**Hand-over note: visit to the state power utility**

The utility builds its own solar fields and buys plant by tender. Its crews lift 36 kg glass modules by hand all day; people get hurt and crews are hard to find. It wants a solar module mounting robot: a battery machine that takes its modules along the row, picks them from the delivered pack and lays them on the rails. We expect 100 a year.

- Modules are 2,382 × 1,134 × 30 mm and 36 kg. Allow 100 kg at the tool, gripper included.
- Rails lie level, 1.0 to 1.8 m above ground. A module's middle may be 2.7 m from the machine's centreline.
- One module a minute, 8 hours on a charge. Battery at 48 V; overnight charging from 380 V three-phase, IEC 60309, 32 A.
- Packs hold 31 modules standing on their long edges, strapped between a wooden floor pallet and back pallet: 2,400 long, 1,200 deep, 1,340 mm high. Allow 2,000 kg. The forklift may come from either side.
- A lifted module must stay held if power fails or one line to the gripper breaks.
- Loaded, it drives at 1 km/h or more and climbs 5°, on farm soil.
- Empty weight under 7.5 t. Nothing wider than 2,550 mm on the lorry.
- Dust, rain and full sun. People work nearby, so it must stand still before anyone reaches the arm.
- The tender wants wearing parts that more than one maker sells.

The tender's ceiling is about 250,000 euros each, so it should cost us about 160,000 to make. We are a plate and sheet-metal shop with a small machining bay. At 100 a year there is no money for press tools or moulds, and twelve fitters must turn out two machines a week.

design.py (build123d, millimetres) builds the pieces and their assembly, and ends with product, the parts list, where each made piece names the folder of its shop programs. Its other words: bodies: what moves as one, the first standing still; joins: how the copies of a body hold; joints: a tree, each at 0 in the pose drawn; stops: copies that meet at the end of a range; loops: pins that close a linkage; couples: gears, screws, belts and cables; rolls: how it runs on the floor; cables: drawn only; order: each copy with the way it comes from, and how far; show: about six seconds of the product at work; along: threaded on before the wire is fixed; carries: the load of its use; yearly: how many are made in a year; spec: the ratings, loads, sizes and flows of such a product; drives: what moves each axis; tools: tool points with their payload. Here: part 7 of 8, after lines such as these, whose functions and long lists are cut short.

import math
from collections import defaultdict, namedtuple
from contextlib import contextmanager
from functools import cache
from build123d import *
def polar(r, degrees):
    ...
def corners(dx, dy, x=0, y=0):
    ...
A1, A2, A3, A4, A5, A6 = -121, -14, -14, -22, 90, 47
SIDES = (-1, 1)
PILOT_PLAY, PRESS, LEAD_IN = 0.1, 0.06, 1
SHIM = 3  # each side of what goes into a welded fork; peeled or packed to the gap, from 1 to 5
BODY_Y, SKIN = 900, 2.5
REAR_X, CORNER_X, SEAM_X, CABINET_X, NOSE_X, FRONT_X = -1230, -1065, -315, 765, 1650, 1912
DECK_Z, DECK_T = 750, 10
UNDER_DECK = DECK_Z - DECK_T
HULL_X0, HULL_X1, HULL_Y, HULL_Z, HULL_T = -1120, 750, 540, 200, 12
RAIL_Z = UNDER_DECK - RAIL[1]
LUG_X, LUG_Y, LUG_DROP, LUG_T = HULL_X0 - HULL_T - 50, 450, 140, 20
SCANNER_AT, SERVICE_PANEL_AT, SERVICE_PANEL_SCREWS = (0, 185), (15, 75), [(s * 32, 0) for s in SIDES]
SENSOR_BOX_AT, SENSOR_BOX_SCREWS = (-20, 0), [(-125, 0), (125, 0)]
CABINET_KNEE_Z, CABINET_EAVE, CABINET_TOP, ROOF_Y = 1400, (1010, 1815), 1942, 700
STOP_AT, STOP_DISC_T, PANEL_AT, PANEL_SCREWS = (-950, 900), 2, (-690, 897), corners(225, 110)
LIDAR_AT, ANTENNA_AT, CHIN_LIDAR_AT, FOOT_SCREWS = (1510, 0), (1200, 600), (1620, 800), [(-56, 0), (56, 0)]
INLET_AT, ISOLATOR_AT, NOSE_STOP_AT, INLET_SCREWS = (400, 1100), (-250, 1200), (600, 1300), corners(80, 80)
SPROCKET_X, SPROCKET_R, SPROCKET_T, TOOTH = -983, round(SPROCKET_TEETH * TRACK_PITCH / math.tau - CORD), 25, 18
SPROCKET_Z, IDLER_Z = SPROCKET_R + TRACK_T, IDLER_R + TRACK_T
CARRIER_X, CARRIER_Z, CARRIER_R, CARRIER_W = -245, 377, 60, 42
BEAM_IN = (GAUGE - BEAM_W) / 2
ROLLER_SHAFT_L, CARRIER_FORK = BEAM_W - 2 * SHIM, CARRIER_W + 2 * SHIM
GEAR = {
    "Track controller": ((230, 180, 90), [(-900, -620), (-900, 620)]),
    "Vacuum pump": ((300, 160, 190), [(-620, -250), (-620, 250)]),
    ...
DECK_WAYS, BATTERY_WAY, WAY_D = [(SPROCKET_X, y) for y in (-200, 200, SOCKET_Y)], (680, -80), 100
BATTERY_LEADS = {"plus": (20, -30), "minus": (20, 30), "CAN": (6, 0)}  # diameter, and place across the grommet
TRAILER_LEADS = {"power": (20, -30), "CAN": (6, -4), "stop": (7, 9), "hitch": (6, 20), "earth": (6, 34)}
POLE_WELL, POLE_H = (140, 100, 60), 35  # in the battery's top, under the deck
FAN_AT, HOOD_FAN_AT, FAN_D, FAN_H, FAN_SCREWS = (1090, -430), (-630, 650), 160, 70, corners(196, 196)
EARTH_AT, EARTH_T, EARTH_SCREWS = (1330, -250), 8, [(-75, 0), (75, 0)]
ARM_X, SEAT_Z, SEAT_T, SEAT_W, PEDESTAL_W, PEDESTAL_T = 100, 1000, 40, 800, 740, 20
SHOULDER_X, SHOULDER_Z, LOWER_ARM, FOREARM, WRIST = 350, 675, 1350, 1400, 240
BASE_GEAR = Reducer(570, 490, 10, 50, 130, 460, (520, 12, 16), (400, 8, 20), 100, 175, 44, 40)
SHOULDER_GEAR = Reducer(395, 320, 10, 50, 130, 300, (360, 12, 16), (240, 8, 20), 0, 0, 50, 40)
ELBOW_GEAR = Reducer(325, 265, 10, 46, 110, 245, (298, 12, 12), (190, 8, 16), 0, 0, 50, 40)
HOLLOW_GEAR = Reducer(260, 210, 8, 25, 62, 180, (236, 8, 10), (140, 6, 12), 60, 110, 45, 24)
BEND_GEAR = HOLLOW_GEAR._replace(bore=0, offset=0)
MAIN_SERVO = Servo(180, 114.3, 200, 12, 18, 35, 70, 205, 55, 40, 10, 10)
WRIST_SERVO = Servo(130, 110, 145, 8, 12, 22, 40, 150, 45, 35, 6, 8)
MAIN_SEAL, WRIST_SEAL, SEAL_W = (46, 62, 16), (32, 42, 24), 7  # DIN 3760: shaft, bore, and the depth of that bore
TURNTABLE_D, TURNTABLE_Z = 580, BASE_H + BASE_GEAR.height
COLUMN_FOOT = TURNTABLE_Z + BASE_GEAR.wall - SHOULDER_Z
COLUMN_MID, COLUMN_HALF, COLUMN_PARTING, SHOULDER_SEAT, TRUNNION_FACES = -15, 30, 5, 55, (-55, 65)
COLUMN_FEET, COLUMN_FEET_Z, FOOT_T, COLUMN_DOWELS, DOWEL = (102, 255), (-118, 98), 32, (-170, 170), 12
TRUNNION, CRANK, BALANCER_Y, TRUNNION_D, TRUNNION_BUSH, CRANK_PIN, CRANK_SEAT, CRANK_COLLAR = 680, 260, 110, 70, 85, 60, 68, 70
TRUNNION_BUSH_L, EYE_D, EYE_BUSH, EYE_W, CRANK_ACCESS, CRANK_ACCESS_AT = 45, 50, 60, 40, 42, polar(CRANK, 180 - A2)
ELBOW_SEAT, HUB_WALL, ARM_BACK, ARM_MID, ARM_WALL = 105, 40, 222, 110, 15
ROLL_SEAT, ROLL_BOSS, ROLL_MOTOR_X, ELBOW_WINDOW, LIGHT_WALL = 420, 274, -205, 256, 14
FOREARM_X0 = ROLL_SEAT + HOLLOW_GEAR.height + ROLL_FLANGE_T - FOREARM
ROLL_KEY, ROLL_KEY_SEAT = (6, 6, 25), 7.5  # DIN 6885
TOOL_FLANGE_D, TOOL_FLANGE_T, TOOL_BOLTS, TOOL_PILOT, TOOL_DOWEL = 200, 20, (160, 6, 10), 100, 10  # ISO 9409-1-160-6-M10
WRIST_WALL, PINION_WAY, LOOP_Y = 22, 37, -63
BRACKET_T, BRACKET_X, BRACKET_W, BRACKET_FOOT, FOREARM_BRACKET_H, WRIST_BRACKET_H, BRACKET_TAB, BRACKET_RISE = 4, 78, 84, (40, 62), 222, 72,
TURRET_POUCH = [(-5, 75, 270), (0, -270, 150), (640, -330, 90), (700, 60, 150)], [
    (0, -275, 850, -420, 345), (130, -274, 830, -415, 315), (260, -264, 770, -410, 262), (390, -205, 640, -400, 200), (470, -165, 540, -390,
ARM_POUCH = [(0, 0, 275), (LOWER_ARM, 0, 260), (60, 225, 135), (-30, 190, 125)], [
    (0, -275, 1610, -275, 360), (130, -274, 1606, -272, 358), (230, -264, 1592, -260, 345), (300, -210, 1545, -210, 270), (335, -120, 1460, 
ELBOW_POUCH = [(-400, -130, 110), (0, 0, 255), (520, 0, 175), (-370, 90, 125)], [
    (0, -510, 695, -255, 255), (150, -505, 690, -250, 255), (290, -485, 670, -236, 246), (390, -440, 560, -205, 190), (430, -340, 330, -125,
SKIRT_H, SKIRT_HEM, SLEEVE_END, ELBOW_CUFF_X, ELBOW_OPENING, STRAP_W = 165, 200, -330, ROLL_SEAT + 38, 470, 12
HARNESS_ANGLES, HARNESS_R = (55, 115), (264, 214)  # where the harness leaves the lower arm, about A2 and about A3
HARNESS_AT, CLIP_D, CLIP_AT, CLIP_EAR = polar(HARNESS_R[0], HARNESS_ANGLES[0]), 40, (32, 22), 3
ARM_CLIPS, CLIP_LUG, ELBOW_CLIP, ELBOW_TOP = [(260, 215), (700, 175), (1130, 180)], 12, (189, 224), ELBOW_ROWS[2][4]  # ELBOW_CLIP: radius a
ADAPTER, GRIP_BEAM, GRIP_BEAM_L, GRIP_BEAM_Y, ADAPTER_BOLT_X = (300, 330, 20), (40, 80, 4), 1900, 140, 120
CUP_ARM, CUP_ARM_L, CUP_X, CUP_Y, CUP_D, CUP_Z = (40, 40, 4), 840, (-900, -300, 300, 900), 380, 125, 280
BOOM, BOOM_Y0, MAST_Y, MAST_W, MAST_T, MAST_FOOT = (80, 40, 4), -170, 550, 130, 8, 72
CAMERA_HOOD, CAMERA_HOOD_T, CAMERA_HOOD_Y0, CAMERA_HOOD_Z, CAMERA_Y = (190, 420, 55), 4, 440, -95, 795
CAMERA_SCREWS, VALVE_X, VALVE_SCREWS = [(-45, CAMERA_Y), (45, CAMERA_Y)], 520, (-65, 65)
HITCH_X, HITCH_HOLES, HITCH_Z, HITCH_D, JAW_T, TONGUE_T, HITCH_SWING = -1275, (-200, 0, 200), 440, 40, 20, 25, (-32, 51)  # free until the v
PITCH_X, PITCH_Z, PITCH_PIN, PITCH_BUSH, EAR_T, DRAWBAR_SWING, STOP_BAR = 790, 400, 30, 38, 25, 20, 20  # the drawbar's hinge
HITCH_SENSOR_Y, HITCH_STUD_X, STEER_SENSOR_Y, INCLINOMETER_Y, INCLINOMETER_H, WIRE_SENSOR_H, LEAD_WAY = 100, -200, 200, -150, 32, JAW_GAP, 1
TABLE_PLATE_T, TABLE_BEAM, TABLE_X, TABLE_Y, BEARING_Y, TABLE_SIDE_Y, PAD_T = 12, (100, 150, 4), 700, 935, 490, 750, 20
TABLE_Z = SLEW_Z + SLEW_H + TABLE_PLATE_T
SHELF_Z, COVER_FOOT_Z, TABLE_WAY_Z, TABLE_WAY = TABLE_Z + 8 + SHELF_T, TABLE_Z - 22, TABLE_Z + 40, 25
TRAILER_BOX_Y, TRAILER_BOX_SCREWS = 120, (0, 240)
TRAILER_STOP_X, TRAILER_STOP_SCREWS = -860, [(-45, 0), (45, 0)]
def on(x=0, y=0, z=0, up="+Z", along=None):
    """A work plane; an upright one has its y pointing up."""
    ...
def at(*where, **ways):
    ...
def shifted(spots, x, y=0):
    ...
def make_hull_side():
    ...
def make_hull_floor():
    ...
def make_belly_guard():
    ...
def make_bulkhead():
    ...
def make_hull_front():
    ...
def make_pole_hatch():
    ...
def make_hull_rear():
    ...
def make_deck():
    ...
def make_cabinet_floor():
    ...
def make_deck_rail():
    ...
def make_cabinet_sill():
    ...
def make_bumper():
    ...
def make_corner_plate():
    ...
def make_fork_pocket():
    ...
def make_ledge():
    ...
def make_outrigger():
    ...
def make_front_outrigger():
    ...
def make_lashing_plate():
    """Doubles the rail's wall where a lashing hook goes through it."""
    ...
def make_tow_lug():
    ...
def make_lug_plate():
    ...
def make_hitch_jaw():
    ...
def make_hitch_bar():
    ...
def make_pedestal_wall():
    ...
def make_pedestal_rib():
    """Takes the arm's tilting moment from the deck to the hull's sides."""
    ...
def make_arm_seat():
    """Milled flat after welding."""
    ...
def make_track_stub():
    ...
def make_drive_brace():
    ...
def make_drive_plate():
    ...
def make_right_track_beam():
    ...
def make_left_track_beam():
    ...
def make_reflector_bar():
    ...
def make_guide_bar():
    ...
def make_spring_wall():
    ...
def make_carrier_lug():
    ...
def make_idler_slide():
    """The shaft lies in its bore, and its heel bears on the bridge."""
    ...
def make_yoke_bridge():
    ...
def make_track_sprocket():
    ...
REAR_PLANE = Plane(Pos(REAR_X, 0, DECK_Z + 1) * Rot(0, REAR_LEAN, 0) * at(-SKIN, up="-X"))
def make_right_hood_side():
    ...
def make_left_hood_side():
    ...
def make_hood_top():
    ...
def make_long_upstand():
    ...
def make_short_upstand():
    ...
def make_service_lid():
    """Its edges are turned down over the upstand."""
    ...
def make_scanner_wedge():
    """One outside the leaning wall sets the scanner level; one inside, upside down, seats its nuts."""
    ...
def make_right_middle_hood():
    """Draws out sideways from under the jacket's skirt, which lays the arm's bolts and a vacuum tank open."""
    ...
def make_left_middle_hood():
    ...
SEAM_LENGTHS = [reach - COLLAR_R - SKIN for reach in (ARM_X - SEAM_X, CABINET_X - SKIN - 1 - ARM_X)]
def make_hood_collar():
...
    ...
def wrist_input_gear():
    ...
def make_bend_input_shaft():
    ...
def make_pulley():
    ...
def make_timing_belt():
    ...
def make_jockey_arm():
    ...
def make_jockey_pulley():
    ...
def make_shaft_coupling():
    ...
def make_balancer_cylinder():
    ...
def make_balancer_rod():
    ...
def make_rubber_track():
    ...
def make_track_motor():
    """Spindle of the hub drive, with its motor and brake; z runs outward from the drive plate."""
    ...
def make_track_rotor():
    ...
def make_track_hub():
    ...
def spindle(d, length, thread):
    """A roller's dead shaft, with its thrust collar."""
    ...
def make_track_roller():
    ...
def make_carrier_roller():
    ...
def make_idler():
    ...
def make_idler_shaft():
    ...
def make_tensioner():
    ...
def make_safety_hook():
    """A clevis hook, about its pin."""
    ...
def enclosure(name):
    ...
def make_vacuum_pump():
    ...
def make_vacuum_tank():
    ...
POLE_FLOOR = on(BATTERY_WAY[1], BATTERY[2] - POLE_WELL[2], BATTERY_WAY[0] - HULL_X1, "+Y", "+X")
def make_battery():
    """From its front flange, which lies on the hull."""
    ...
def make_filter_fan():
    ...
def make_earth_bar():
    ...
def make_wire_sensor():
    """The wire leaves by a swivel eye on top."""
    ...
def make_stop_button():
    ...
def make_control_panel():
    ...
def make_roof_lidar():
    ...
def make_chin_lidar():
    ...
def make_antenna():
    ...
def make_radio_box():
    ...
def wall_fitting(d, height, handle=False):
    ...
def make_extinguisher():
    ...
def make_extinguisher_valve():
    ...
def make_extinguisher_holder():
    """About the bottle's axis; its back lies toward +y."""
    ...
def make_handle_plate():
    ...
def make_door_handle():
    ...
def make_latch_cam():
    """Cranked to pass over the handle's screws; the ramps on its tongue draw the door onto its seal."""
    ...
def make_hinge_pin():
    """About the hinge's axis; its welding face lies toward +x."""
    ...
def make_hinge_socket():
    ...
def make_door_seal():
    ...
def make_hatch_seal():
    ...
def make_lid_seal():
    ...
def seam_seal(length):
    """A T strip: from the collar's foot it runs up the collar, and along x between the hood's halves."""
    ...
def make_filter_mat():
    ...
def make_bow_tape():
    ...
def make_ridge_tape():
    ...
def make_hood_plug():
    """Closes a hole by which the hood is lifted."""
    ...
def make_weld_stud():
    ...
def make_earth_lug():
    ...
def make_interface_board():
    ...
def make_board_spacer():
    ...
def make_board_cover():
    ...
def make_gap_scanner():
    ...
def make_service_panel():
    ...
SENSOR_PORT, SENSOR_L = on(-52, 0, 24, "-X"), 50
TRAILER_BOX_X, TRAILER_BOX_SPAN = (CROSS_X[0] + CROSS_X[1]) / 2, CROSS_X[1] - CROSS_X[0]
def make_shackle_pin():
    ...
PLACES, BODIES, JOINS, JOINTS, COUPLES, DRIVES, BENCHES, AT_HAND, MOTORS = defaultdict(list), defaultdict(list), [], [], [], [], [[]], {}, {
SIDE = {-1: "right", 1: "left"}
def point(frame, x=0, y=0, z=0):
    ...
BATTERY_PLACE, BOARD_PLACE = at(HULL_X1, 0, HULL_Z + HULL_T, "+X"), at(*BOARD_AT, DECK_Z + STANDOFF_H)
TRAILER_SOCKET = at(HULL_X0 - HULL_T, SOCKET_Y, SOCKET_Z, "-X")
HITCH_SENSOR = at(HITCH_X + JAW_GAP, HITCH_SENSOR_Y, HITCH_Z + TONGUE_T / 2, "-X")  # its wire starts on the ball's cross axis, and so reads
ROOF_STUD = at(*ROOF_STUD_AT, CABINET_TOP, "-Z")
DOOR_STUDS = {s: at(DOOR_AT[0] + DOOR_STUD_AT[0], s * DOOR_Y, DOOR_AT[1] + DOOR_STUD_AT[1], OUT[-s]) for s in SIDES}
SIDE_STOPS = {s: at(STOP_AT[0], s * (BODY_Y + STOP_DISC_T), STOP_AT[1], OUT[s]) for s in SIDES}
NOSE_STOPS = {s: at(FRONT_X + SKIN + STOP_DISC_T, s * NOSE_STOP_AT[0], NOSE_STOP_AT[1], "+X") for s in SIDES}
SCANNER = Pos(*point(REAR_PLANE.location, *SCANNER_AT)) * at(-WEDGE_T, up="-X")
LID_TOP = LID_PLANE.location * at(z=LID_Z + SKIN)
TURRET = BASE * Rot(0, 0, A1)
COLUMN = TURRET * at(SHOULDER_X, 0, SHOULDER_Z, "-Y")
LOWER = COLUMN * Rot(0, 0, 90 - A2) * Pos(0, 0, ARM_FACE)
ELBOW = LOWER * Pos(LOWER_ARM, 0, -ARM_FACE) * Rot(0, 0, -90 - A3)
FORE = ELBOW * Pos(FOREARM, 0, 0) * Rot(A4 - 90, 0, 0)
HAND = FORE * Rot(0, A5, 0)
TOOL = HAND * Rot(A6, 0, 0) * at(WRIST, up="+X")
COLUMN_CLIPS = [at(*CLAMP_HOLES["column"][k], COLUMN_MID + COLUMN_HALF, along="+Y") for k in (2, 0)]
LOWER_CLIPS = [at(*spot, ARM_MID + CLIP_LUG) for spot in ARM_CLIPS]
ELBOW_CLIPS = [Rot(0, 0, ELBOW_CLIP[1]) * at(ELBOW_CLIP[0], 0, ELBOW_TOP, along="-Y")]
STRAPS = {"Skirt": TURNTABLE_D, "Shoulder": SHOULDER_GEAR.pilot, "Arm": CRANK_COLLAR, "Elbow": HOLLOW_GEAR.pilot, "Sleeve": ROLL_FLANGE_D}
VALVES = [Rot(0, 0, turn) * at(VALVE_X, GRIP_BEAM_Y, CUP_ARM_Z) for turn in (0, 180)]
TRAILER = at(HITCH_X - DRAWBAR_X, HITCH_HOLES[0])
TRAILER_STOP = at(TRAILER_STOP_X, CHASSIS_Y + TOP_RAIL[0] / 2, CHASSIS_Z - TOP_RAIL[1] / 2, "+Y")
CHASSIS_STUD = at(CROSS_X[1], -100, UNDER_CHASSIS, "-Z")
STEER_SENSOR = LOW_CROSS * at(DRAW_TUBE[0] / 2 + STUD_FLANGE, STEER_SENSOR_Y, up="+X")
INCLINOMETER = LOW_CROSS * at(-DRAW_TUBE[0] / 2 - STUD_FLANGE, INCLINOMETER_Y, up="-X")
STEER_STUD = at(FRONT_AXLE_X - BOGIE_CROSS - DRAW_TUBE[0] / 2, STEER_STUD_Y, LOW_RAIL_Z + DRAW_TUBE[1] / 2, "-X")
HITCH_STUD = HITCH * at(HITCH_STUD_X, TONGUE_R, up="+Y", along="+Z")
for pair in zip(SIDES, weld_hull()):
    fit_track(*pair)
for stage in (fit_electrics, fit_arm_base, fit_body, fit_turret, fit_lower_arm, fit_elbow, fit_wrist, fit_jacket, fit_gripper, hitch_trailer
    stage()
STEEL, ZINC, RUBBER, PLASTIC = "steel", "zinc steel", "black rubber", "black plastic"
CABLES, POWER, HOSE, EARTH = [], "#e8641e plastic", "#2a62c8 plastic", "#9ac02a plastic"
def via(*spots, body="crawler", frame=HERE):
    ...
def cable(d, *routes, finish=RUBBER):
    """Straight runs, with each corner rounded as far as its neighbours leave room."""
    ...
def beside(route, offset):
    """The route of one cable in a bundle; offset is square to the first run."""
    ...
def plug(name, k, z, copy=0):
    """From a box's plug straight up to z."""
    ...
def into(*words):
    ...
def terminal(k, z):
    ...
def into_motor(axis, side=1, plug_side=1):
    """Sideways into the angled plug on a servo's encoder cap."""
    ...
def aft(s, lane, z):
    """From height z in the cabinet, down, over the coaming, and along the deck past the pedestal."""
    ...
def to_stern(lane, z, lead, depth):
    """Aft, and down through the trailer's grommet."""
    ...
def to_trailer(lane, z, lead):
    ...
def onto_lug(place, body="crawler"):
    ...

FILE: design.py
def wire_crawler():
    isolator = FRONT_X + SKIN - 30
    ends = via((1560, -140, 1400), (1720, ISOLATOR_AT[0] - 14, ISOLATOR_AT[1]), (isolator, ISOLATOR_AT[0] - 14, ISOLATOR_AT[1])), into("Distribution box", 8, 1400), into("Vehicle controller", 13, 1400)
    for (d, across), end, finish in zip(BATTERY_LEADS.values(), ends, (POWER, POWER, RUBBER)):
        x, y = BATTERY_WAY[0], BATTERY_WAY[1] + across
        cable(d, via((across, 0, POLE_H), frame=BATTERY_PLACE * POLE_FLOOR.location), via((x, y, 870), (870, y, 870), (870, y, 1400)), end, finish=finish)
    cable(20, plug("Distribution box", 6, ISOLATOR_AT[1]), via((isolator, ISOLATOR_AT[0] + 14, ISOLATOR_AT[1])), finish=POWER)
    cable(16, plug("Charger", 1, INLET_AT[1]), via((isolator, *INLET_AT)), finish=POWER)
    for d, start, end, z in ((22, ("Charger", 0), ("Distribution box", 10), 1160), (20, ("Distribution box", 0), ("Inverter", 0), 1470), (20, ("Distribution box", 11), ("Inverter", 1), 1470),
                             (16, ("Inverter", 2), ("Arm controller", 7), 1640)):
        cable(d, plug(*start, z), into(*end, z), finish=POWER)
    for d, start, end, z in ((9, ("Distribution box", 9), ("Converter", 0), 1120), (6, ("Vehicle controller", 6), ("Vision computer", 0), 900), (8, ("Vehicle controller", 5), ("Arm controller", 6), 1600)):
        cable(d, plug(*start, z), into(*end, z))
    for k, (name, socket, z) in enumerate((("Converter", 1, 1360), ("Vision computer", 1, 920), ("Vehicle controller", 3, 890), ("Safety controller", 0, 1130))):
        cable(7, terminal(k, z), into(name, socket, z))
    cable(5, terminal(4, 950), via((*FAN_AT, 950), (*FAN_AT, DECK_Z + FAN_H)))
    cable(5, terminal(5, 1345), aft(1, 6, 1345), via((-480, HOOD_FAN_AT[1], 880), (*HOOD_FAN_AT, 880), (*HOOD_FAN_AT, DECK_Z + FAN_H)))
    for port, end, z in ((9, ("Distribution box", 4), 1130), (8, ("Distribution box", 13), 1145), (7, ("Arm controller", 8), 1615)):
        cable(7, plug("Safety controller", port, z), into(*end, z))
    for start, lane, z, back in ((("Safety controller", 5), 5, 1365, SCANNER * at(-15, 0, -60)), (("Vision computer", 7), 5.25, 1385, SCANNER * at(15, 0, -60)),
                                 (("Vehicle controller", 10), 5.5, 1355, REAR_PLANE.location * at(*SERVICE_PANEL_AT, -30))):
        cable(6, plug(*start, z), aft(1, lane, z), via((-480, 480, 780), (-1080, 480, 780)), via((0, 0, -50), (0, 0, 0), frame=back))
    for copy, s in enumerate(SIDES):
        cable(22, plug("Distribution box", (1, 7)[copy], 1430), aft(s, 2, 1430), via((-680, s * 520, 970)), into("Track controller", 1, 970, copy), finish=POWER)
        cable(6, plug("Vehicle controller", (0, 4)[copy], 1500), aft(s, 3, 1500), via((-700, s * 600, 900)), into("Track controller", 1 + s, 900, copy))
        way, motor_y = DECK_WAYS[copy], BEAM_IN - 330
        cable(24, plug("Track controller", 1 - s, 950, copy), via((*way, 950), (*way, SPROCKET_Z), (SPROCKET_X, s * motor_y, SPROCKET_Z)), finish=POWER)
        cable(9, plug("Distribution box", (2, 5)[copy], 1375), aft(s, 1, 1375), via((-560, s * 440, 1010)), into("Vacuum pump", 1 - copy, 1010, copy))
        cable(12, plug("Vacuum pump", copy, 1060, copy), into("Vacuum tank", 2 * copy, 1060, copy), finish=HOSE)
        cable(5, plug("Vehicle controller", 8 + copy, 1490), aft(s, 7, 1490), via((-420, s * 640, 1020)), into("Vacuum tank", 1, 1020, copy))
        cable(6, plug("Safety controller", 1 + copy, 1515), aft(s, 4, 1515), via((-520, s * 790, 800)), via((0, 0, -110), (0, 0, -45), frame=SIDE_STOPS[s]))
        cable(6, plug("Safety controller", (11, 14)[copy], NOSE_STOP_AT[1]), via((0, 0, -110), (0, 0, -45), frame=NOSE_STOPS[s]))
        x, y = CHIN_LIDAR_AT[0], s * CHIN_LIDAR_AT[1]
        cable(6, plug("Vision computer", (2, 6)[copy], 930), via((1550, 80 * s - 420, 930), (1550, y, 930), (x - 4, y, 860), (x - 4, y, UNDER_DECK)))
        cable(6, plug("Safety controller", (10, 16)[copy], 1250), via((x + 4, y, 1250), (x + 4, y, UNDER_DECK)))
    for name, panel, radio, apart in (("Vehicle controller", 1, 2, -4), ("Safety controller", 3, 4, 4)):
        x, spot = PANEL_AT[0] + apart, (SENSOR_BOX_AT[0], SENSOR_BOX_AT[1] + apart)
        cable(6, plug(name, panel, 1020 + apart), aft(-1, 5 + apart / 20, 1020 + apart), via((x, -760, PANEL_AT[1]), (x, 45 - BODY_Y, PANEL_AT[1])))
        cable(6, plug(name, radio, 1060 + apart), aft(-1, apart / 20, 1060 + apart), via((-450, apart - 400, 1080)), via((*spot, -80), (*spot, 0), frame=LID_TOP))
    for k, spot in ((3, LIDAR_AT), (5, ANTENNA_AT)):
        cable(6, plug("Vision computer", k, 1860), via((*spot, 1860), (*spot, CABINET_TOP + SKIN)))
    cable(20, plug("Distribution box", 3, 1535), to_trailer(0, 1535, "power"), finish=POWER)
    cable(7, plug("Safety controller", 6, 1550), to_trailer(3.5, 1550, "stop"))
    cable(6, plug("Vehicle controller", 7, 1110), into("Distribution box", 12, 1110))
    cable(6, plug("Vehicle controller", 11, 1525), to_trailer(2.7, 1525, "CAN"))
    cable(6, plug("Vehicle controller", 12, 960), into("Safety controller", 12, 960))
    cable(6, plug("Vehicle controller", 14, 1230), via((1560, -400, 1230)), into("Charger", 2, 1230))
    cable(6, plug("Safety controller", 13, 1560), to_stern(6.5, 1560, "hitch", HITCH_Z + TONGUE_T / 2), via((0, 0, 0), frame=HITCH_SENSOR))
    pilot = (INLET_AT[0] + 18, INLET_AT[1])
    cable(6, plug("Safety controller", 15, 1270), via((1800, pilot[0], 1270), (1800, *pilot), (isolator, *pilot)))


def wire_earth():
    """To the inlet, the three 400 V boxes, the cabinet's shell, its doors and the trailer's socket."""
    over, inlet = 1680, (INLET_AT[0] - 18, INLET_AT[1])
    routes = [via((*GEAR[name][1][0], over), (*GEAR[name][1][0], DECK_Z + GEAR[name][0][2])) for name in ("Inverter", "Arm controller", "Charger")]
    routes += [via((1100, s * 820, over), (1000, s * 820, 1560)) + onto_lug(DOOR_STUDS[s], f"{SIDE[s]} door") for s in SIDES]
    routes += [onto_lug(ROOF_STUD), via((1800, inlet[0], over), (1800, *inlet), (FRONT_X + SKIN - 30, *inlet)), via((1100, 100, over)) + to_trailer(4.5, 1500, "earth")]
    for k, route in enumerate(routes):
        foot = (EARTH_AT[0] + 16 * k - 56, EARTH_AT[1])
        cable(6, via((*foot, DECK_Z + EARTH_T), (*foot, over)), route, finish=EARTH)


def wire_arm():
    top, window = TURNTABLE_Z + BASE_GEAR.wall, (DECK_Z + SEAT_Z - SEAT_T) / 2
    turret, arm, elbow, forearm, tool = [lambda *spots, b=b, f=f: via(*spots, body=b, frame=f) for b, f in (("turret", TURRET), ("lower arm", LOWER), ("elbow", ELBOW), ("forearm", FORE), ("gripper", TOOL))]
    rising = via((920, 10, 1400), (920, 10, window), (ARM_X, 0, window), (ARM_X, 0, SEAT_Z))
    clipped_to = lambda places: [point(place, x, *CLIP_AT) for place in places for x in (-35, 35)]
    arc = lambda r, start, end, steps, z, x=0: [(*shifted([polar(r, start + (end - start) * k / steps)], x)[0], z) for k in range(steps + 1)]
    # Between the clips, the harness lies free round each reducer in two runs, and the bend that joins them rolls half as far as the joint turns.
    # At A2 the runs span 110 degrees together and need 75 at full reach; at A3 they span 260 and need 234 at the end of its range.
    shoulder_loop = (via(*clipped_to(COLUMN_CLIPS), *arc(245, 135, 92, 2, COLUMN_MID + COLUMN_HALF + CLIP_AT[1]), body="turret", frame=COLUMN)
                     + arm(*arc(HARNESS_R[0], 2 + A2, HARNESS_ANGLES[0], 3, -44), (*HARNESS_AT, ARM_MID + CLIP_LUG + CLIP_AT[1] - 30)))
    leaving = shifted([polar(HARNESS_R[1], HARNESS_ANGLES[1])], LOWER_ARM)[0]
    elbow_loop = (arm(*clipped_to(LOWER_CLIPS), (*leaving, ARM_MID + CLIP_LUG + CLIP_AT[1]), *arc(HARNESS_R[1], HARNESS_ANGLES[1], 248 - A3, 6, 31, LOWER_ARM))
                  + elbow(*arc(HARNESS_R[1], 338, 260, 3, ELBOW_TOP + CLIP_AT[1]), *clipped_to(ELBOW_CLIPS)))
    to_elbow = rising + turret((0, 0, top + 5), (8, -58, top + 65)) + shoulder_loop + elbow_loop + elbow((-275, 30, 110), (-275, 30, 0))
    to_forearm = to_elbow + elbow((-275, 30, -175), (-120, 112, -175), (-10, 110, -160), (20, 110, -50), (160, 100, -20), (300, 0, 0), (ROLL_SEAT - 60, 0, 0)) + forearm((FOREARM_X0 + 80, 0, 0), (-480, 0, 0))
    # It passes the end of the A5 motor, and crosses A5 along that axis in a loop of 360 between two clips, so that its way is as long at every angle.
    guide = lambda axis, name, *xs: via(*[(x, *CLIP_AT) for x in xs], body=MOTORS[axis][0], frame=MOTORS[axis][1] * at(z=WRIST_SERVO.flange) * BRACKET_CLIPS[name])
    middle = HOLLOW_GEAR.offset - BRACKET_X - BRACKET_T - CLIP_AT[1]
    bend_loop = guide("A5", "Forearm", -90, 70) + forearm((-70, LOOP_Y, 0), (0, LOOP_Y, 0)) + via((0, middle, 0), body="wrist", frame=HAND) + guide("A6", "Wrist", 55)
    to_wrist = to_forearm + forearm((-440, 0, 0)) + bend_loop
    to_tool = to_wrist + tool((0, 0, 65))
    lane = lambda k: (*polar(12.5, 360 * k / 7), 0)
    drives = ((14, beside(rising, (0, 30, 0)) + turret((-28, 5, top - 50), (-28, 5, top + 35), (-50, 73, top + 60), (-150, 73, top + 80), (-135, 290, top + 130)) + into_motor("A1", 1, -1)),
              (14, beside(rising, (0, -30, 0)) + turret((28, 5, top - 50), (28, 5, top + 35), (50, 73, top + 60), (200, 73, top + 80), (310, 290, top + 90)) + into_motor("A2", 1, -1)),
              (14, to_elbow + elbow((-275, 30, -120), (-190, 130, -215)) + into_motor("A3", -1, -1)),
              (10, beside(to_elbow, lane(0)) + elbow((-290, 30, -120)) + into_motor("A4", -1, -1)),
              (10, beside(to_forearm, lane(1)) + forearm((-400, 19, -95)) + into_motor("A5", 1, -1)),
              (10, beside(to_wrist, lane(2)) + via((92, 10, 95), (-40, 80, 95), body="wrist", frame=HAND) + into_motor("A6")))
    for k, (d, route) in enumerate(drives):
        cable(d, plug("Arm controller", k, 1570), via((960, 60 + 16 * k, 1570)), route, finish=POWER)
    for copy, valve in enumerate(VALVES):
        s, on_valve = SIDES[copy], lambda *spots: via(*spots, body="gripper", frame=TOOL * valve)
        cable(8, plug("Vacuum tank", 2 - 2 * copy, 1040, copy), via((560, s * 480, 1040), (640, s * 60, window)), via((560, 10 + s * 12, window)), beside(to_tool, lane(3 + copy))[2:],
              on_valve((-120, -100, -35), (-30, -70, 22), (-30, -20, 22)), finish=HOSE)
        cable(4, on_valve(point(SENSOR_PORT.location, z=SENSOR_L), (-130, 0, 24), (-130, -45, 55), (15, -45, 55), (20, -13, 55)))
        for k, (x, y) in enumerate(corners(-2 * CUP_X[copy], 2 * CUP_Y)):  # outer cups on one circuit, inner on the other: either holds the module level
            port, u, v, lift = 24 * k - 36, x - VALVE_X, y - GRIP_BEAM_Y, -92 - 10 * copy
            across = [(u, 130, lift)] * (y < 0)
            cable(8, on_valve((port, 20, 22), (port, 70, 22), (port, 90, lift), *across, (u, v, lift), (u, v, -30)), finish=HOSE)
    near, far = [via((25, -60, 55), (25, -14, 55), body="gripper", frame=TOOL * valve) for valve in VALVES]
    cable(6, terminal(6, 1460), via((920, 0, 1460)), beside(to_tool, lane(5)), tool((380, 40, 65)), near)
    cable(5, near[::-1], tool((300, 0, 160), (-300, 0, 160)), far)
    cable(6, plug("Vision computer", 4, 1480), via((920, 10, 1480)), beside(to_tool, lane(6)),
          tool((55, 40, 65), (55, 100, 120), (55, MAST_Y + 18, 120), (0, MAST_Y + 18, CAMERA_HOOD_Z + 25), (0, CAMERA_Y - 35, CAMERA_HOOD_Z + 25)))


def wire_trailer():
    chassis, face = lambda *spots: via(*spots, body="chassis", frame=TRAILER), TRAILER_BOX_X + TRAILER_BOX_SPAN / 2 - 22
    cable(20, via((0, 0, 50), (0, 0, 280), frame=TRAILER_SOCKET), via((1150, 330, 230), (1000, 450, 230), body="bogie", frame=TRAILER),
          chassis((980, 465, 664), (-380, 465, 664), (-540, 200, 600), (face, 200, 600)))
    cable(10, chassis((TRAILER_BOX_X, TRAILER_BOX_Y + 150, 620), (TRAILER_BOX_X, 400, 620), (TRAILER_BOX_X, 440, 780), (-500, 580, 780), (380, 580, 780), (620, 470, 770), (560, 389, 760)), into_motor("slew", -1, -1))
    cable(10, chassis((face, 40, 600), (-540, 40, 600), (-400, 0, 670), (0, 0, 670)),
          via((0, 0, TABLE_WAY_Z), (0, -880, TABLE_WAY_Z), (-20, -920, 1020), body="table", frame=TRAILER), into_motor("tilt", -1, -1))
    switch = TABLE_Z + TABLE_BEAM[1] + 16
    for s in SIDES:
        y = 18 + 4 * s
        cable(4, chassis((face, y + 46, 600), (-540, y + 46, 600), (-400, y, 670), (7, y, 670)),
              via((7, y, TABLE_WAY_Z), (7, s * 840, TABLE_WAY_Z), (7, s * 840, switch), (7, s * (TABLE_SIDE_Y + 10), switch), body="table", frame=TRAILER))
    cable(6, chassis(point(TRAILER_STOP, 0, -25, 25), point(TRAILER_STOP, 0, -55, 25), (TRAILER_STOP_X, TRAILER_BOX_Y + 150, 670)))
    cable(6, chassis((-700, TRAILER_BOX_Y - 150, 640), (-700, -190, 640)), onto_lug(TRAILER * CHASSIS_STUD, "chassis"), finish=EARTH)
    cable(5, chassis(point(STEER_SENSOR, 0, -25, 30), point(STEER_SENSOR, 0, -70, 30), (face, STEER_SENSOR_Y, 530)))
    cable(5, chassis(point(INCLINOMETER, z=INCLINOMETER_H), point(INCLINOMETER, z=120), (-540, 0, 600), (face, 0, 600)))
    for holder, place, body, stud in (("crawler", HITCH_SENSOR, "drawbar", HITCH_STUD), ("chassis", TRAILER * STEER_SENSOR, "bogie", STEER_STUD)):  # each sensor reels its wire in and out
        cable(1, via((0, 0, WIRE_SENSOR_H), body=holder, frame=place), onto_lug(TRAILER * stud, body)[-1:], finish=STEEL)
    for s in SIDES:
        eye = (PITCH_X + CHAIN_EYE[0], s * (PITCH_LUG_Y + LUG_T), PITCH_Z + CHAIN_EYE[1])
        cable(14, via((LUG_X, s * LUG_Y, RAIL_Z - LUG_DROP - 246), (LUG_X, s * LUG_Y, 110)),
              via((1150, s * 250 - HITCH_HOLES[0] / 2, 130), (eye[0], s * 230, eye[2]), eye, body="bogie", frame=TRAILER), finish=ZINC)


wire_crawler()
wire_earth()
wire_arm()
wire_trailer()


if __name__ == "__main__":
    assembly = Compound(children=[
        *[place * piece for piece in [make_hull_floor()] for place in PLACES["Hull floor"]],  # Hull floor
        *[place * piece for piece in [make_hull_side()] for place in PLACES["Hull side"]],  # Hull side
        *[place * piece for piece in [make_bulkhead()] for place in PLACES["Bulkhead"]],  # Bulkhead
        *[place * piece for piece in [make_hull_front()] for place in PLACES["Hull front"]],  # Hull front
        *[place * piece for piece in [make_hull_rear()] for place in PLACES["Hull rear"]],  # Hull rear
        *[place * piece for piece in [make_hitch_jaw()] for place in PLACES["Hitch jaw"]],  # Hitch jaw
        *[place * piece for piece in [make_hitch_bar()] for place in PLACES["Hitch bar"]],  # Hitch bar
        *[place * piece for piece in [make_fork_pocket()] for place in PLACES["Fork pocket"]],  # Fork pocket
        *[place * piece for piece in [make_ledge()] for place in PLACES["Ledge"]],  # Ledge
        *[place * piece for piece in [make_outrigger()] for place in PLACES["Outrigger"]],  # Outrigger
        *[place * piece for piece in [make_front_outrigger()] for place in PLACES["Front outrigger"]],  # Front outrigger
        *[place * piece for piece in [make_deck_rail()] for place in PLACES["Deck rail"]],  # Deck rail
        *[place * piece for piece in [make_lashing_plate()] for place in PLACES["Lashing plate"]],  # Lashing plate
        *[place * piece for piece in [make_pedestal_rib()] for place in PLACES["Pedestal rib"]],  # Pedestal rib
        *[place * piece for piece in [make_deck()] for place in PLACES["Deck"]],  # Deck
        *[place * piece for piece in [make_cabinet_floor()] for place in PLACES["Cabinet floor"]],  # Cabinet floor
        *[place * piece for piece in [make_cabinet_sill()] for place in PLACES["Cabinet sill"]],  # Cabinet sill
        *[place * piece for piece in [make_bumper()] for place in PLACES["Bumper"]],  # Bumper
        *[place * piece for piece in [make_corner_plate()] for place in PLACES["Corner plate"]],  # Corner plate
        *[place * piece for piece in [make_tow_lug()] for place in PLACES["Tow lug"]],  # Tow lug
        *[place * piece for piece in [make_lug_plate()] for place in PLACES["Lug plate"]],  # Lug plate
        *[place * piece for piece in [make_pedestal_wall()] for place in PLACES["Pedestal wall"]],  # Pedestal wall
        *[place * piece for piece in [make_arm_seat()] for place in PLACES["Arm seat"]],  # Arm seat
        *[place * piece for piece in [make_hood_post()] for place in PLACES["Hood post"]],  # Hood post
        *[place * piece for piece in [make_hood_bow()] for place in PLACES["Hood bow"]],  # Hood bow
        *[place * piece for piece in [make_hood_ridge()] for place in PLACES["Hood ridge"]],  # Hood ridge
        *[place * piece for piece in [make_track_stub()] for place in PLACES["Track stub"]],  # Track stub
        *[place * piece for piece in [make_drive_brace()] for place in PLACES["Drive brace"]],  # Drive brace
        *[place * piece for piece in [make_drive_plate()] for place in PLACES["Drive plate"]],  # Drive plate
        *[place * piece for piece in [make_spring_wall()] for place in PLACES["Spring wall"]],  # Spring wall
        *[place * piece for piece in [make_right_track_beam()] for place in PLACES["Right track beam"]],  # Right track beam
        *[place * piece for piece in [make_guide_bar()] for place in PLACES["Guide bar"]],  # Guide bar
        *[place * piece for piece in [make_carrier_lug()] for place in PLACES["Carrier lug"]],  # Carrier lug
        *[place * piece for piece in [spindle(40, ROLLER_SHAFT_L, 16)] for place in PLACES["Track roller shaft"]],  # Track roller shaft
        *[place * piece for piece in [sleeve(40, 17, SHIM)] for place in PLACES["Shim 16"]],  # Shim 16
        *[place * piece for piece in [make_track_roller()] for place in PLACES["Track roller"]],  # Track roller
        *[place * piece for piece in [hex_bolt(16, 40)] for place in PLACES["Hex bolt M16x40"]],  # Hex bolt M16x40
        *[place * piece for piece in [spindle(24, CARRIER_W, 12)] for place in PLACES["Carrier roller shaft"]],  # Carrier roller shaft
        *[place * piece for piece in [sleeve(24, 13, SHIM)] for place in PLACES["Shim 12"]],  # Shim 12
        *[place * piece for piece in [make_carrier_roller()] for place in PLACES["Carrier roller"]],  # Carrier roller
        *[place * piece for piece in [hex_bolt(12, 25)] for place in PLACES["Hex bolt M12x25"]],  # Hex bolt M12x25
        *[place * piece for piece in [make_yoke_bridge()] for place in PLACES["Yoke bridge"]],  # Yoke bridge
        *[place * piece for piece in [cap_screw(10, 60)] for place in PLACES["Cap screw M10x60"]],  # Cap screw M10x60
        *[place * piece for piece in [make_idler_slide()] for place in PLACES["Idler slide"]],  # Idler slide
        *[place * piece for piece in [make_idler_shaft()] for place in PLACES["Idler shaft"]],  # Idler shaft
        *[place * piece for piece in [make_idler()] for place in PLACES["Idler"]],  # Idler
        *[place * piece for piece in [set_screw(10, 25)] for place in PLACES["Set screw M10x25"]],  # Set screw M10x25
        *[place * piece for piece in [cap_screw(12, 30)] for place in PLACES["Cap screw M12x30"]],  # Cap screw M12x30
        *[place * piece for piece in [make_tensioner()] for place in PLACES["Tensioner"]],  # Tensioner
        *[place * piece for piece in [make_track_motor()] for place in PLACES["Track motor"]],  # Track motor
        *[place * piece for piece in [make_track_rotor()] for place in PLACES["Track rotor"]],  # Track rotor
        *[place * piece for piece in [make_track_hub()] for place in PLACES["Track hub"]],  # Track hub
        *[place * piece for piece in [make_track_sprocket()] for place in PLACES["Track sprocket"]],  # Track sprocket
        *[place * piece for piece in [cap_screw(12, 45)] for place in PLACES["Cap screw M12x45"]],  # Cap screw M12x45
        *[place * piece for piece in [make_rubber_track()] for place in PLACES["Rubber track"]],  # Rubber track
        *[place * piece for piece in [make_reflector_bar()] for place in PLACES["Reflector bar"]],  # Reflector bar
        *[place * piece for piece in [button_screw(6, 10)] for place in PLACES["Button screw M6x10"]],  # Button screw M6x10
        *[place * piece for piece in [make_left_track_beam()] for place in PLACES["Left track beam"]],  # Left track beam
        *[place * piece for piece in [make_battery()] for place in PLACES["Battery"]],  # Battery
        *[place * piece for piece in [cap_screw(10, 20)] for place in PLACES["Cap screw M10x20"]],  # Cap screw M10x20
        *[place * piece for piece in [enclosure("Track controller")] for place in PLACES["Track controller"]],  # Track controller
        *[place * piece for piece in [cap_screw(8, 12)] for place in PLACES["Cap screw M8x12"]],  # Cap screw M8x12
        *[place * piece for piece in [make_vacuum_pump()] for place in PLACES["Vacuum pump"]],  # Vacuum pump
        *[place * piece for piece in [make_vacuum_tank()] for place in PLACES["Vacuum tank"]],  # Vacuum tank
        *[place * piece for piece in [enclosure("Arm controller")] for place in PLACES["Arm controller"]],  # Arm controller
        *[place * piece for piece in [enclosure("Inverter")] for place in PLACES["Inverter"]],  # Inverter
        *[place * piece for piece in [enclosure("Charger")] for place in PLACES["Charger"]],  # Charger
        *[place * piece for piece in [enclosure("Distribution box")] for place in PLACES["Distribution box"]],  # Distribution box
        *[place * piece for piece in [enclosure("Converter")] for place in PLACES["Converter"]],  # Converter
        *[place * piece for piece in [enclosure("Safety controller")] for place in PLACES["Safety controller"]],  # Safety controller
        *[place * piece for piece in [make_belly_guard()] for place in PLACES["Belly guard"]],  # Belly guard
        *[place * piece for piece in [enclosure("Vision computer")] for place in PLACES["Vision computer"]],  # Vision computer
        *[place * piece for piece in [enclosure("Vehicle controller")] for place in PLACES["Vehicle controller"]],  # Vehicle controller
        *[place * piece for piece in [make_filter_fan()] for place in PLACES["Filter fan"]],  # Filter fan
        *[place * piece for piece in [button_screw(6, 12)] for place in PLACES["Button screw M6x12"]],  # Button screw M6x12
        *[place * piece for piece in [make_earth_bar()] for place in PLACES["Earth bar"]],  # Earth bar
        *[place * piece for piece in [button_screw(6, 16)] for place in PLACES["Button screw M6x16"]],  # Button screw M6x16
        *[place * piece for piece in [membrane([(24, 0)])] for place in PLACES["Deck grommet"]],  # Deck grommet
        *[place * piece for piece in [membrane(TRAILER_LEADS.values())] for place in PLACES["Trailer grommet"]],  # Trailer grommet
        *[place * piece for piece in [membrane(BATTERY_LEADS.values())] for place in PLACES["Battery grommet"]],  # Battery grommet
        *[place * piece for piece in [make_hatch_seal()] for place in PLACES["Hatch seal"]],  # Hatch seal
        *[place * piece for piece in [make_pole_hatch()] for place in PLACES["Pole hatch"]],  # Pole hatch
        *[place * piece for piece in [wall_fitting(64, 50)] for place in PLACES["Trailer socket"]],  # Trailer socket
        *[place * piece for piece in [grommet(LEAD_WAY + 4, HULL_T, 6)] for place in PLACES["Lead grommet"]],  # Lead grommet
        *[place * piece for piece in [make_wire_sensor()] for place in PLACES["Wire sensor"]],  # Wire sensor
        *[place * piece for piece in [make_board_spacer()] for place in PLACES["Board spacer"]],  # Board spacer
        *[place * piece for piece in [make_interface_board()] for place in PLACES["Interface board"]],  # Interface board
        *[place * piece for piece in [make_board_cover()] for place in PLACES["Board cover"]],  # Board cover
        *[place * piece for piece in [cap_screw(3, 6)] for place in PLACES["Cap screw M3x6"]],  # Cap screw M3x6
        *[place * piece for piece in [make_chin_lidar()] for place in PLACES["Chin lidar"]],  # Chin lidar
        *[place * piece for piece in [make_arm_base()] for place in PLACES["Arm base"]],  # Arm base
        *[place * piece for piece in [hex_bolt(24, 70)] for place in PLACES["Hex bolt M24x70"]],  # Hex bolt M24x70
        *[place * piece for piece in [rivet_nut(6)] for place in PLACES["Rivet nut M6"]],  # Rivet nut M6
        *[place * piece for piece in [make_bow_tape()] for place in PLACES["Bow tape"]],  # Bow tape
        *[place * piece for piece in [make_ridge_tape()] for place in PLACES["Ridge tape"]],  # Ridge tape
        *[place * piece for piece in [make_right_middle_hood()] for place in PLACES["Right middle hood"]],  # Right middle hood
        *[place * piece for piece in [make_left_middle_hood()] for place in PLACES["Left middle hood"]],  # Left middle hood
        *[place * piece for piece in [make_hood_collar()] for place in PLACES["Hood collar"]],  # Hood collar
        *[place * piece for piece in [seam_seal(SEAM_LENGTHS[0])] for place in PLACES["Rear seam seal"]],  # Rear seam seal
        *[place * piece for piece in [seam_seal(SEAM_LENGTHS[1])] for place in PLACES["Front seam seal"]],  # Front seam seal
        *[place * piece for piece in [make_hood_plug()] for place in PLACES["Hood plug"]],  # Hood plug
        *[place * piece for piece in [make_hood_top()] for place in PLACES["Hood top"]],  # Hood top
        *[place * piece for piece in [make_long_upstand()] for place in PLACES["Long upstand"]],  # Long upstand
        *[place * piece for piece in [make_short_upstand()] for place in PLACES["Short upstand"]],  # Short upstand
        *[place * piece for piece in [make_right_hood_side()] for place in PLACES["Right hood side"]],  # Right hood side
        *[place * piece for piece in [make_stop_button()] for place in PLACES["Stop button"]],  # Stop button
        *[place * piece for piece in [sleeve(60, 22.4, STOP_DISC_T)] for place in PLACES["Stop button disc"]],  # Stop button disc
        *[place * piece for piece in [nut(22, 27, 6)] for place in PLACES["Stop button nut"]],  # Stop button nut
        *[place * piece for piece in [make_left_hood_side()] for place in PLACES["Left hood side"]],  # Left hood side
        *[place * piece for piece in [make_cabinet_roof()] for place in PLACES["Cabinet roof"]],  # Cabinet roof
        *[place * piece for piece in [make_cabinet_back()] for place in PLACES["Cabinet back"]],  # Cabinet back
        *[place * piece for piece in [make_right_cabinet_side()] for place in PLACES["Right cabinet side"]],  # Right cabinet side
        *[place * piece for piece in [make_left_cabinet_side()] for place in PLACES["Left cabinet side"]],  # Left cabinet side
        *[place * piece for piece in [make_cabinet_door()] for place in PLACES["Cabinet door"]],  # Cabinet door
        *[place * piece for piece in [make_door_vent()] for place in PLACES["Door vent"]],  # Door vent
        *[place * piece for piece in [make_door_handle()] for place in PLACES["Door handle"]],  # Door handle
        *[place * piece for piece in [make_service_panel()] for place in PLACES["Service panel"]],  # Service panel
        *[place * piece for piece in [make_gap_scanner()] for place in PLACES["Gap scanner"]],  # Gap scanner
        *[place * piece for piece in [button_screw(6, 35)] for place in PLACES["Button screw M6x35"]],  # Button screw M6x35

        *[place * piece for piece in [make_scanner_wedge()] for place in PLACES["Scanner wedge"]],  # Scanner wedge
        *[place * piece for piece in [make_earth_lug()] for place in PLACES["Earth lug"]],  # Earth lug
        *[place * piece for piece in [lock_nut(6)] for place in PLACES["Lock nut M6"]],  # Lock nut M6
        *[place * piece for piece in [make_weld_stud()] for place in PLACES["Weld stud"]],  # Weld stud
        *[place * piece for piece in [make_latch_cam()] for place in PLACES["Latch cam"]],  # Latch cam
        *[place * piece for piece in [sleeve(12, 6.4, 1.6)] for place in PLACES["Washer M6"]],  # Washer M6
        *[place * piece for piece in [make_handle_plate()] for place in PLACES["Handle plate"]],  # Handle plate
        *[place * piece for piece in [make_filter_mat()] for place in PLACES["Filter mat"]],  # Filter mat
        *[place * piece for piece in [make_door_seal()] for place in PLACES["Door seal"]],  # Door seal
        *[place * piece for piece in [make_hinge_socket()] for place in PLACES["Hinge socket"]],  # Hinge socket
        *[place * piece for piece in [make_hinge_pin()] for place in PLACES["Hinge pin"]],  # Hinge pin
        *[place * piece for piece in [make_control_panel()] for place in PLACES["Control panel"]],  # Control panel
        *[place * piece for piece in [make_service_lid()] for place in PLACES["Service lid"]],  # Service lid
        *[place * piece for piece in [make_lid_seal()] for place in PLACES["Lid seal"]],  # Lid seal
        *[place * piece for piece in [make_radio_box()] for place in PLACES["Radio box"]],  # Radio box
        *[place * piece for piece in [make_roof_lidar()] for place in PLACES["Roof lidar"]],  # Roof lidar
        *[place * piece for piece in [make_antenna()] for place in PLACES["Antenna"]],  # Antenna
        *[place * piece for piece in [wall_fitting(70, 60)] for place in PLACES["Charging inlet"]],  # Charging inlet
        *[place * piece for piece in [wall_fitting(60, 20, handle=True)] for place in PLACES["Main switch"]],  # Main switch
        *[place * piece for piece in [make_extinguisher_holder()] for place in PLACES["Extinguisher holder"]],  # Extinguisher holder
        *[place * piece for piece in [make_extinguisher()] for place in PLACES["Extinguisher"]],  # Extinguisher
        *[place * piece for piece in [make_extinguisher_valve()] for place in PLACES["Extinguisher valve"]],  # Extinguisher valve
        *[place * piece for piece in [make_safety_hook()] for place in PLACES["Safety hook"]],  # Safety hook
        *[place * piece for piece in [make_shackle_pin()] for place in PLACES["Shackle pin"]],  # Shackle pin
        *[place * piece for piece in [reducer_case(BASE_GEAR)] for place in PLACES["Base reducer case"]],  # Base reducer case
        *[place * piece for piece in [reducer_output(BASE_GEAR)] for place in PLACES["Base reducer output"]],  # Base reducer output
        *[place * piece for piece in [o_ring(BASE_GEAR)] for place in PLACES["Base O-ring"]],  # Base O-ring
        *[place * piece for piece in [make_grease_nipple()] for place in PLACES["Grease nipple"]],  # Grease nipple
        *[place * piece for piece in [make_drain_plug()] for place in PLACES["Drain plug"]],  # Drain plug
        *[place * piece for piece in [shaft_seal(*MAIN_SEAL)] for place in PLACES["Main shaft seal"]],  # Main shaft seal
        *[place * piece for piece in [main_input_gear()] for place in PLACES["Base input gear"]],  # Base input gear
        *[place * piece for piece in [cap_screw(16, 80)] for place in PLACES["Cap screw M16x80"]],  # Cap screw M16x80
        *[place * piece for piece in [make_jacket_skirt()] for place in PLACES["Jacket skirt"]],  # Jacket skirt
        *[place * piece for piece in [make_skirt_cuff()] for place in PLACES["Skirt cuff"]],  # Skirt cuff
        *[place * piece for piece in [make_column()] for place in PLACES["Column"]],  # Column
        *[place * piece for piece in [dowel(DOWEL, 40)] for place in PLACES["Column dowel"]],  # Column dowel
        *[place * piece for piece in [make_turntable()] for place in PLACES["Turntable"]],  # Turntable
        *[place * piece for piece in [cap_screw(20, 55)] for place in PLACES["Cap screw M20x55"]],  # Cap screw M20x55
        *[place * piece for piece in [strap(STRAPS["Skirt"])] for place in PLACES["Skirt strap"]],  # Skirt strap
        *[place * piece for piece in [servo_stator(MAIN_SERVO)] for place in PLACES["Main servo stator"]],  # Main servo stator
        *[place * piece for piece in [servo_rotor(MAIN_SERVO)] for place in PLACES["Main servo rotor"]],  # Main servo rotor
        *[place * piece for piece in [servo_brake(MAIN_SERVO)] for place in PLACES["Main servo brake"]],  # Main servo brake
        *[place * piece for piece in [servo_encoder(MAIN_SERVO)] for place in PLACES["Main servo encoder"]],  # Main servo encoder
        *[place * piece for piece in [cap_screw(12, 40)] for place in PLACES["Cap screw M12x40"]],  # Cap screw M12x40
        *[place * piece for piece in [reducer_case(SHOULDER_GEAR)] for place in PLACES["Shoulder reducer case"]],  # Shoulder reducer case
        *[place * piece for piece in [reducer_output(SHOULDER_GEAR)] for place in PLACES["Shoulder reducer output"]],  # Shoulder reducer output
        *[place * piece for piece in [o_ring(SHOULDER_GEAR)] for place in PLACES["Shoulder O-ring"]],  # Shoulder O-ring
        *[place * piece for piece in [main_input_gear()] for place in PLACES["Shoulder input gear"]],  # Shoulder input gear
        *[place * piece for piece in [sleeve(TRUNNION_BUSH + PRESS, TRUNNION_D, TRUNNION_BUSH_L)] for place in PLACES["Trunnion bush"]],  # Trunnion bush
        *[place * piece for piece in [make_harness_clip()] for place in PLACES["Harness clip"]],  # Harness clip
        *[place * piece for piece in [cap_screw(8, 40)] for place in PLACES["Cap screw M8x40"]],  # Cap screw M8x40
        *[place * piece for piece in [make_crank_washer()] for place in PLACES["Crank washer"]],  # Crank washer
        *[place * piece for piece in [sleeve(EYE_BUSH + PRESS, EYE_D, EYE_W)] for place in PLACES["Eye bush"]],  # Eye bush
        *[place * piece for piece in [make_balancer_cylinder()] for place in PLACES["Balancer cylinder"]],  # Balancer cylinder
        *[place * piece for piece in [make_balancer_rod()] for place in PLACES["Balancer rod"]],  # Balancer rod
        *[place * piece for piece in [make_trunnion_washer()] for place in PLACES["Trunnion washer"]],  # Trunnion washer
        *[place * piece for piece in [make_turret_gusset()] for place in PLACES["Turret gusset"]],  # Turret gusset
        *[place * piece for piece in [zip_fastener(TURRET_POUCH, on(y=COLUMN_FOOT, up="+Y"))] for place in PLACES["Turret zip"]],  # Turret zip
        *[place * piece for piece in [strap(STRAPS["Shoulder"])] for place in PLACES["Shoulder strap"]],  # Shoulder strap
        *[place * piece for piece in [make_lower_arm()] for place in PLACES["Lower arm"]],  # Lower arm
        *[place * piece for piece in [make_crank_pin()] for place in PLACES["Crank pin"]],  # Crank pin
        *[place * piece for piece in [make_arm_gusset()] for place in PLACES["Arm gusset"]],  # Arm gusset
        *[place * piece for piece in [zip_fastener(ARM_POUCH)] for place in PLACES["Arm zip"]],  # Arm zip
        *[place * piece for piece in [strap(STRAPS["Arm"])] for place in PLACES["Arm strap"]],  # Arm strap
        *[place * piece for piece in [cap_screw(20, 70)] for place in PLACES["Cap screw M20x70"]],  # Cap screw M20x70
        *[place * piece for piece in [make_elbow_housing()] for place in PLACES["Elbow housing"]],  # Elbow housing
        *[place * piece for piece in [reducer_case(ELBOW_GEAR)] for place in PLACES["Elbow reducer case"]],  # Elbow reducer case
        *[place * piece for piece in [reducer_output(ELBOW_GEAR)] for place in PLACES["Elbow reducer output"]],  # Elbow reducer output
        *[place * piece for piece in [o_ring(ELBOW_GEAR)] for place in PLACES["Elbow O-ring"]],  # Elbow O-ring
        *[place * piece for piece in [main_input_gear()] for place in PLACES["Elbow input gear"]],  # Elbow input gear
        *[place * piece for piece in [cap_screw(12, 70)] for place in PLACES["Cap screw M12x70"]],  # Cap screw M12x70
        *[place * piece for piece in [make_elbow_gusset()] for place in PLACES["Elbow gusset"]],  # Elbow gusset
        *[place * piece for piece in [zip_fastener(ELBOW_POUCH, on(ELBOW_CUFF_X, up="-X"))] for place in PLACES["Elbow zip"]],  # Elbow zip
        *[place * piece for piece in [make_roll_shaft()] for place in PLACES["Roll shaft"]],  # Roll shaft
        *[place * piece for piece in [sleeve(28.8, 25, 7)] for place in PLACES["Roll bearing inner ring"]],  # Roll bearing inner ring
        *[place * piece for piece in [sleeve(37, 29.2, 7)] for place in PLACES["Roll bearing outer ring"]],  # Roll bearing outer ring
        *[place * piece for piece in [parallel_key(ROLL_KEY)] for place in PLACES["Roll key"]],  # Roll key
        *[place * piece for piece in [make_shaft_coupling()] for place in PLACES["Shaft coupling"]],  # Shaft coupling
        *[place * piece for piece in [servo_stator(WRIST_SERVO)] for place in PLACES["Wrist servo stator"]],  # Wrist servo stator
        *[place * piece for piece in [servo_rotor(WRIST_SERVO)] for place in PLACES["Wrist servo rotor"]],  # Wrist servo rotor
        *[place * piece for piece in [servo_brake(WRIST_SERVO)] for place in PLACES["Wrist servo brake"]],  # Wrist servo brake
        *[place * piece for piece in [servo_encoder(WRIST_SERVO)] for place in PLACES["Wrist servo encoder"]],  # Wrist servo encoder
        *[place * piece for piece in [cap_screw(8, 30)] for place in PLACES["Cap screw M8x30"]],  # Cap screw M8x30
        *[place * piece for piece in [reducer_case(HOLLOW_GEAR)] for place in PLACES["Wrist reducer case"]],  # Wrist reducer case
        *[place * piece for piece in [reducer_output(HOLLOW_GEAR)] for place in PLACES["Wrist reducer output"]],  # Wrist reducer output
        *[place * piece for piece in [o_ring(HOLLOW_GEAR)] for place in PLACES["Wrist O-ring"]],  # Wrist O-ring
        *[place * piece for piece in [shaft_seal(*WRIST_SEAL)] for place in PLACES["Wrist shaft seal"]],  # Wrist shaft seal
        *[place * piece for piece in [wrist_input_gear()] for place in PLACES["Wrist input gear"]],  # Wrist input gear
        *[place * piece for piece in [cap_screw(10, 45)] for place in PLACES["Cap screw M10x45"]],  # Cap screw M10x45
        *[place * piece for piece in [make_elbow_cuff()] for place in PLACES["Elbow cuff"]],  # Elbow cuff
        *[place * piece for piece in [strap(STRAPS["Elbow"])] for place in PLACES["Elbow strap"]],  # Elbow strap
        *[place * piece for piece in [cap_screw(16, 70)] for place in PLACES["Cap screw M16x70"]],  # Cap screw M16x70
        *[place * piece for piece in [make_shoulder_cover()] for place in PLACES["Shoulder cover"]],  # Shoulder cover
        *[place * piece for piece in [make_elbow_cover()] for place in PLACES["Elbow cover"]],  # Elbow cover
        *[place * piece for piece in [make_roll_flange()] for place in PLACES["Roll flange"]],  # Roll flange
        *[place * piece for piece in [make_sleeve_cuff()] for place in PLACES["Sleeve cuff"]],  # Sleeve cuff
        *[place * piece for piece in [strap(STRAPS["Sleeve"])] for place in PLACES["Sleeve strap"]],  # Sleeve strap
        *[place * piece for piece in [make_forearm()] for place in PLACES["Forearm"]],  # Forearm
        *[place * piece for piece in [make_forearm_bracket()] for place in PLACES["Forearm bracket"]],  # Forearm bracket
        *[place * piece for piece in [cap_screw(8, 35)] for place in PLACES["Cap screw M8x35"]],  # Cap screw M8x35
        *[place * piece for piece in [cap_screw(12, 50)] for place in PLACES["Cap screw M12x50"]],  # Cap screw M12x50
        *[place * piece for piece in [reducer_case(BEND_GEAR)] for place in PLACES["Bend reducer case"]],  # Bend reducer case
        *[place * piece for piece in [reducer_output(BEND_GEAR)] for place in PLACES["Bend reducer output"]],  # Bend reducer output
        *[place * piece for piece in [make_bend_input_shaft()] for place in PLACES["Bend input shaft"]],  # Bend input shaft
        *[place * piece for piece in [make_pulley()] for place in PLACES["Pulley"]],  # Pulley
        *[place * piece for piece in [make_timing_belt()] for place in PLACES["Timing belt"]],  # Timing belt
        *[place * piece for piece in [make_jockey_arm()] for place in PLACES["Jockey arm"]],  # Jockey arm
        *[place * piece for piece in [make_jockey_pulley()] for place in PLACES["Jockey pulley"]],  # Jockey pulley
        *[place * piece for piece in [cap_screw(8, 50)] for place in PLACES["Cap screw M8x50"]],  # Cap screw M8x50
        *[place * piece for piece in [make_belt_cover()] for place in PLACES["Belt cover"]],  # Belt cover
        *[place * piece for piece in [make_wrist_housing()] for place in PLACES["Wrist housing"]],  # Wrist housing
        *[place * piece for piece in [make_wrist_bracket()] for place in PLACES["Wrist bracket"]],  # Wrist bracket
        *[place * piece for piece in [make_tool_flange()] for place in PLACES["Tool flange"]],  # Tool flange
        *[place * piece for piece in [make_turret_jacket()] for place in PLACES["Turret jacket"]],  # Turret jacket
        *[place * piece for piece in [make_arm_jacket()] for place in PLACES["Arm jacket"]],  # Arm jacket
        *[place * piece for piece in [make_elbow_jacket()] for place in PLACES["Elbow jacket"]],  # Elbow jacket
        *[place * piece for piece in [make_upper_sleeve()] for place in PLACES["Upper sleeve"]],  # Upper sleeve
        *[place * piece for piece in [make_lower_sleeve()] for place in PLACES["Lower sleeve"]],  # Lower sleeve
        *[place * piece for piece in [dowel(TOOL_DOWEL, 30)] for place in PLACES["Tool dowel"]],  # Tool dowel
        *[place * piece for piece in [make_flange_adapter()] for place in PLACES["Flange adapter"]],  # Flange adapter
        *[place * piece for piece in [make_spigot_ring()] for place in PLACES["Spigot ring"]],  # Spigot ring
        *[place * piece for piece in [cap_screw(10, 35)] for place in PLACES["Cap screw M10x35"]],  # Cap screw M10x35
        *[place * piece for piece in [make_gripper_beam()] for place in PLACES["Gripper beam"]],  # Gripper beam
        *[place * piece for piece in [cap_screw(8, 20)] for place in PLACES["Cap screw M8x20"]],  # Cap screw M8x20
        *[place * piece for piece in [make_cup_arm()] for place in PLACES["Cup arm"]],  # Cup arm
        *[place * piece for piece in [make_camera_boom()] for place in PLACES["Camera boom"]],  # Camera boom
        *[place * piece for piece in [lock_nut(8)] for place in PLACES["Lock nut M8"]],  # Lock nut M8
        *[place * piece for piece in [make_camera_mast()] for place in PLACES["Camera mast"]],  # Camera mast
        *[place * piece for piece in [cap_screw(8, 25)] for place in PLACES["Cap screw M8x25"]],  # Cap screw M8x25
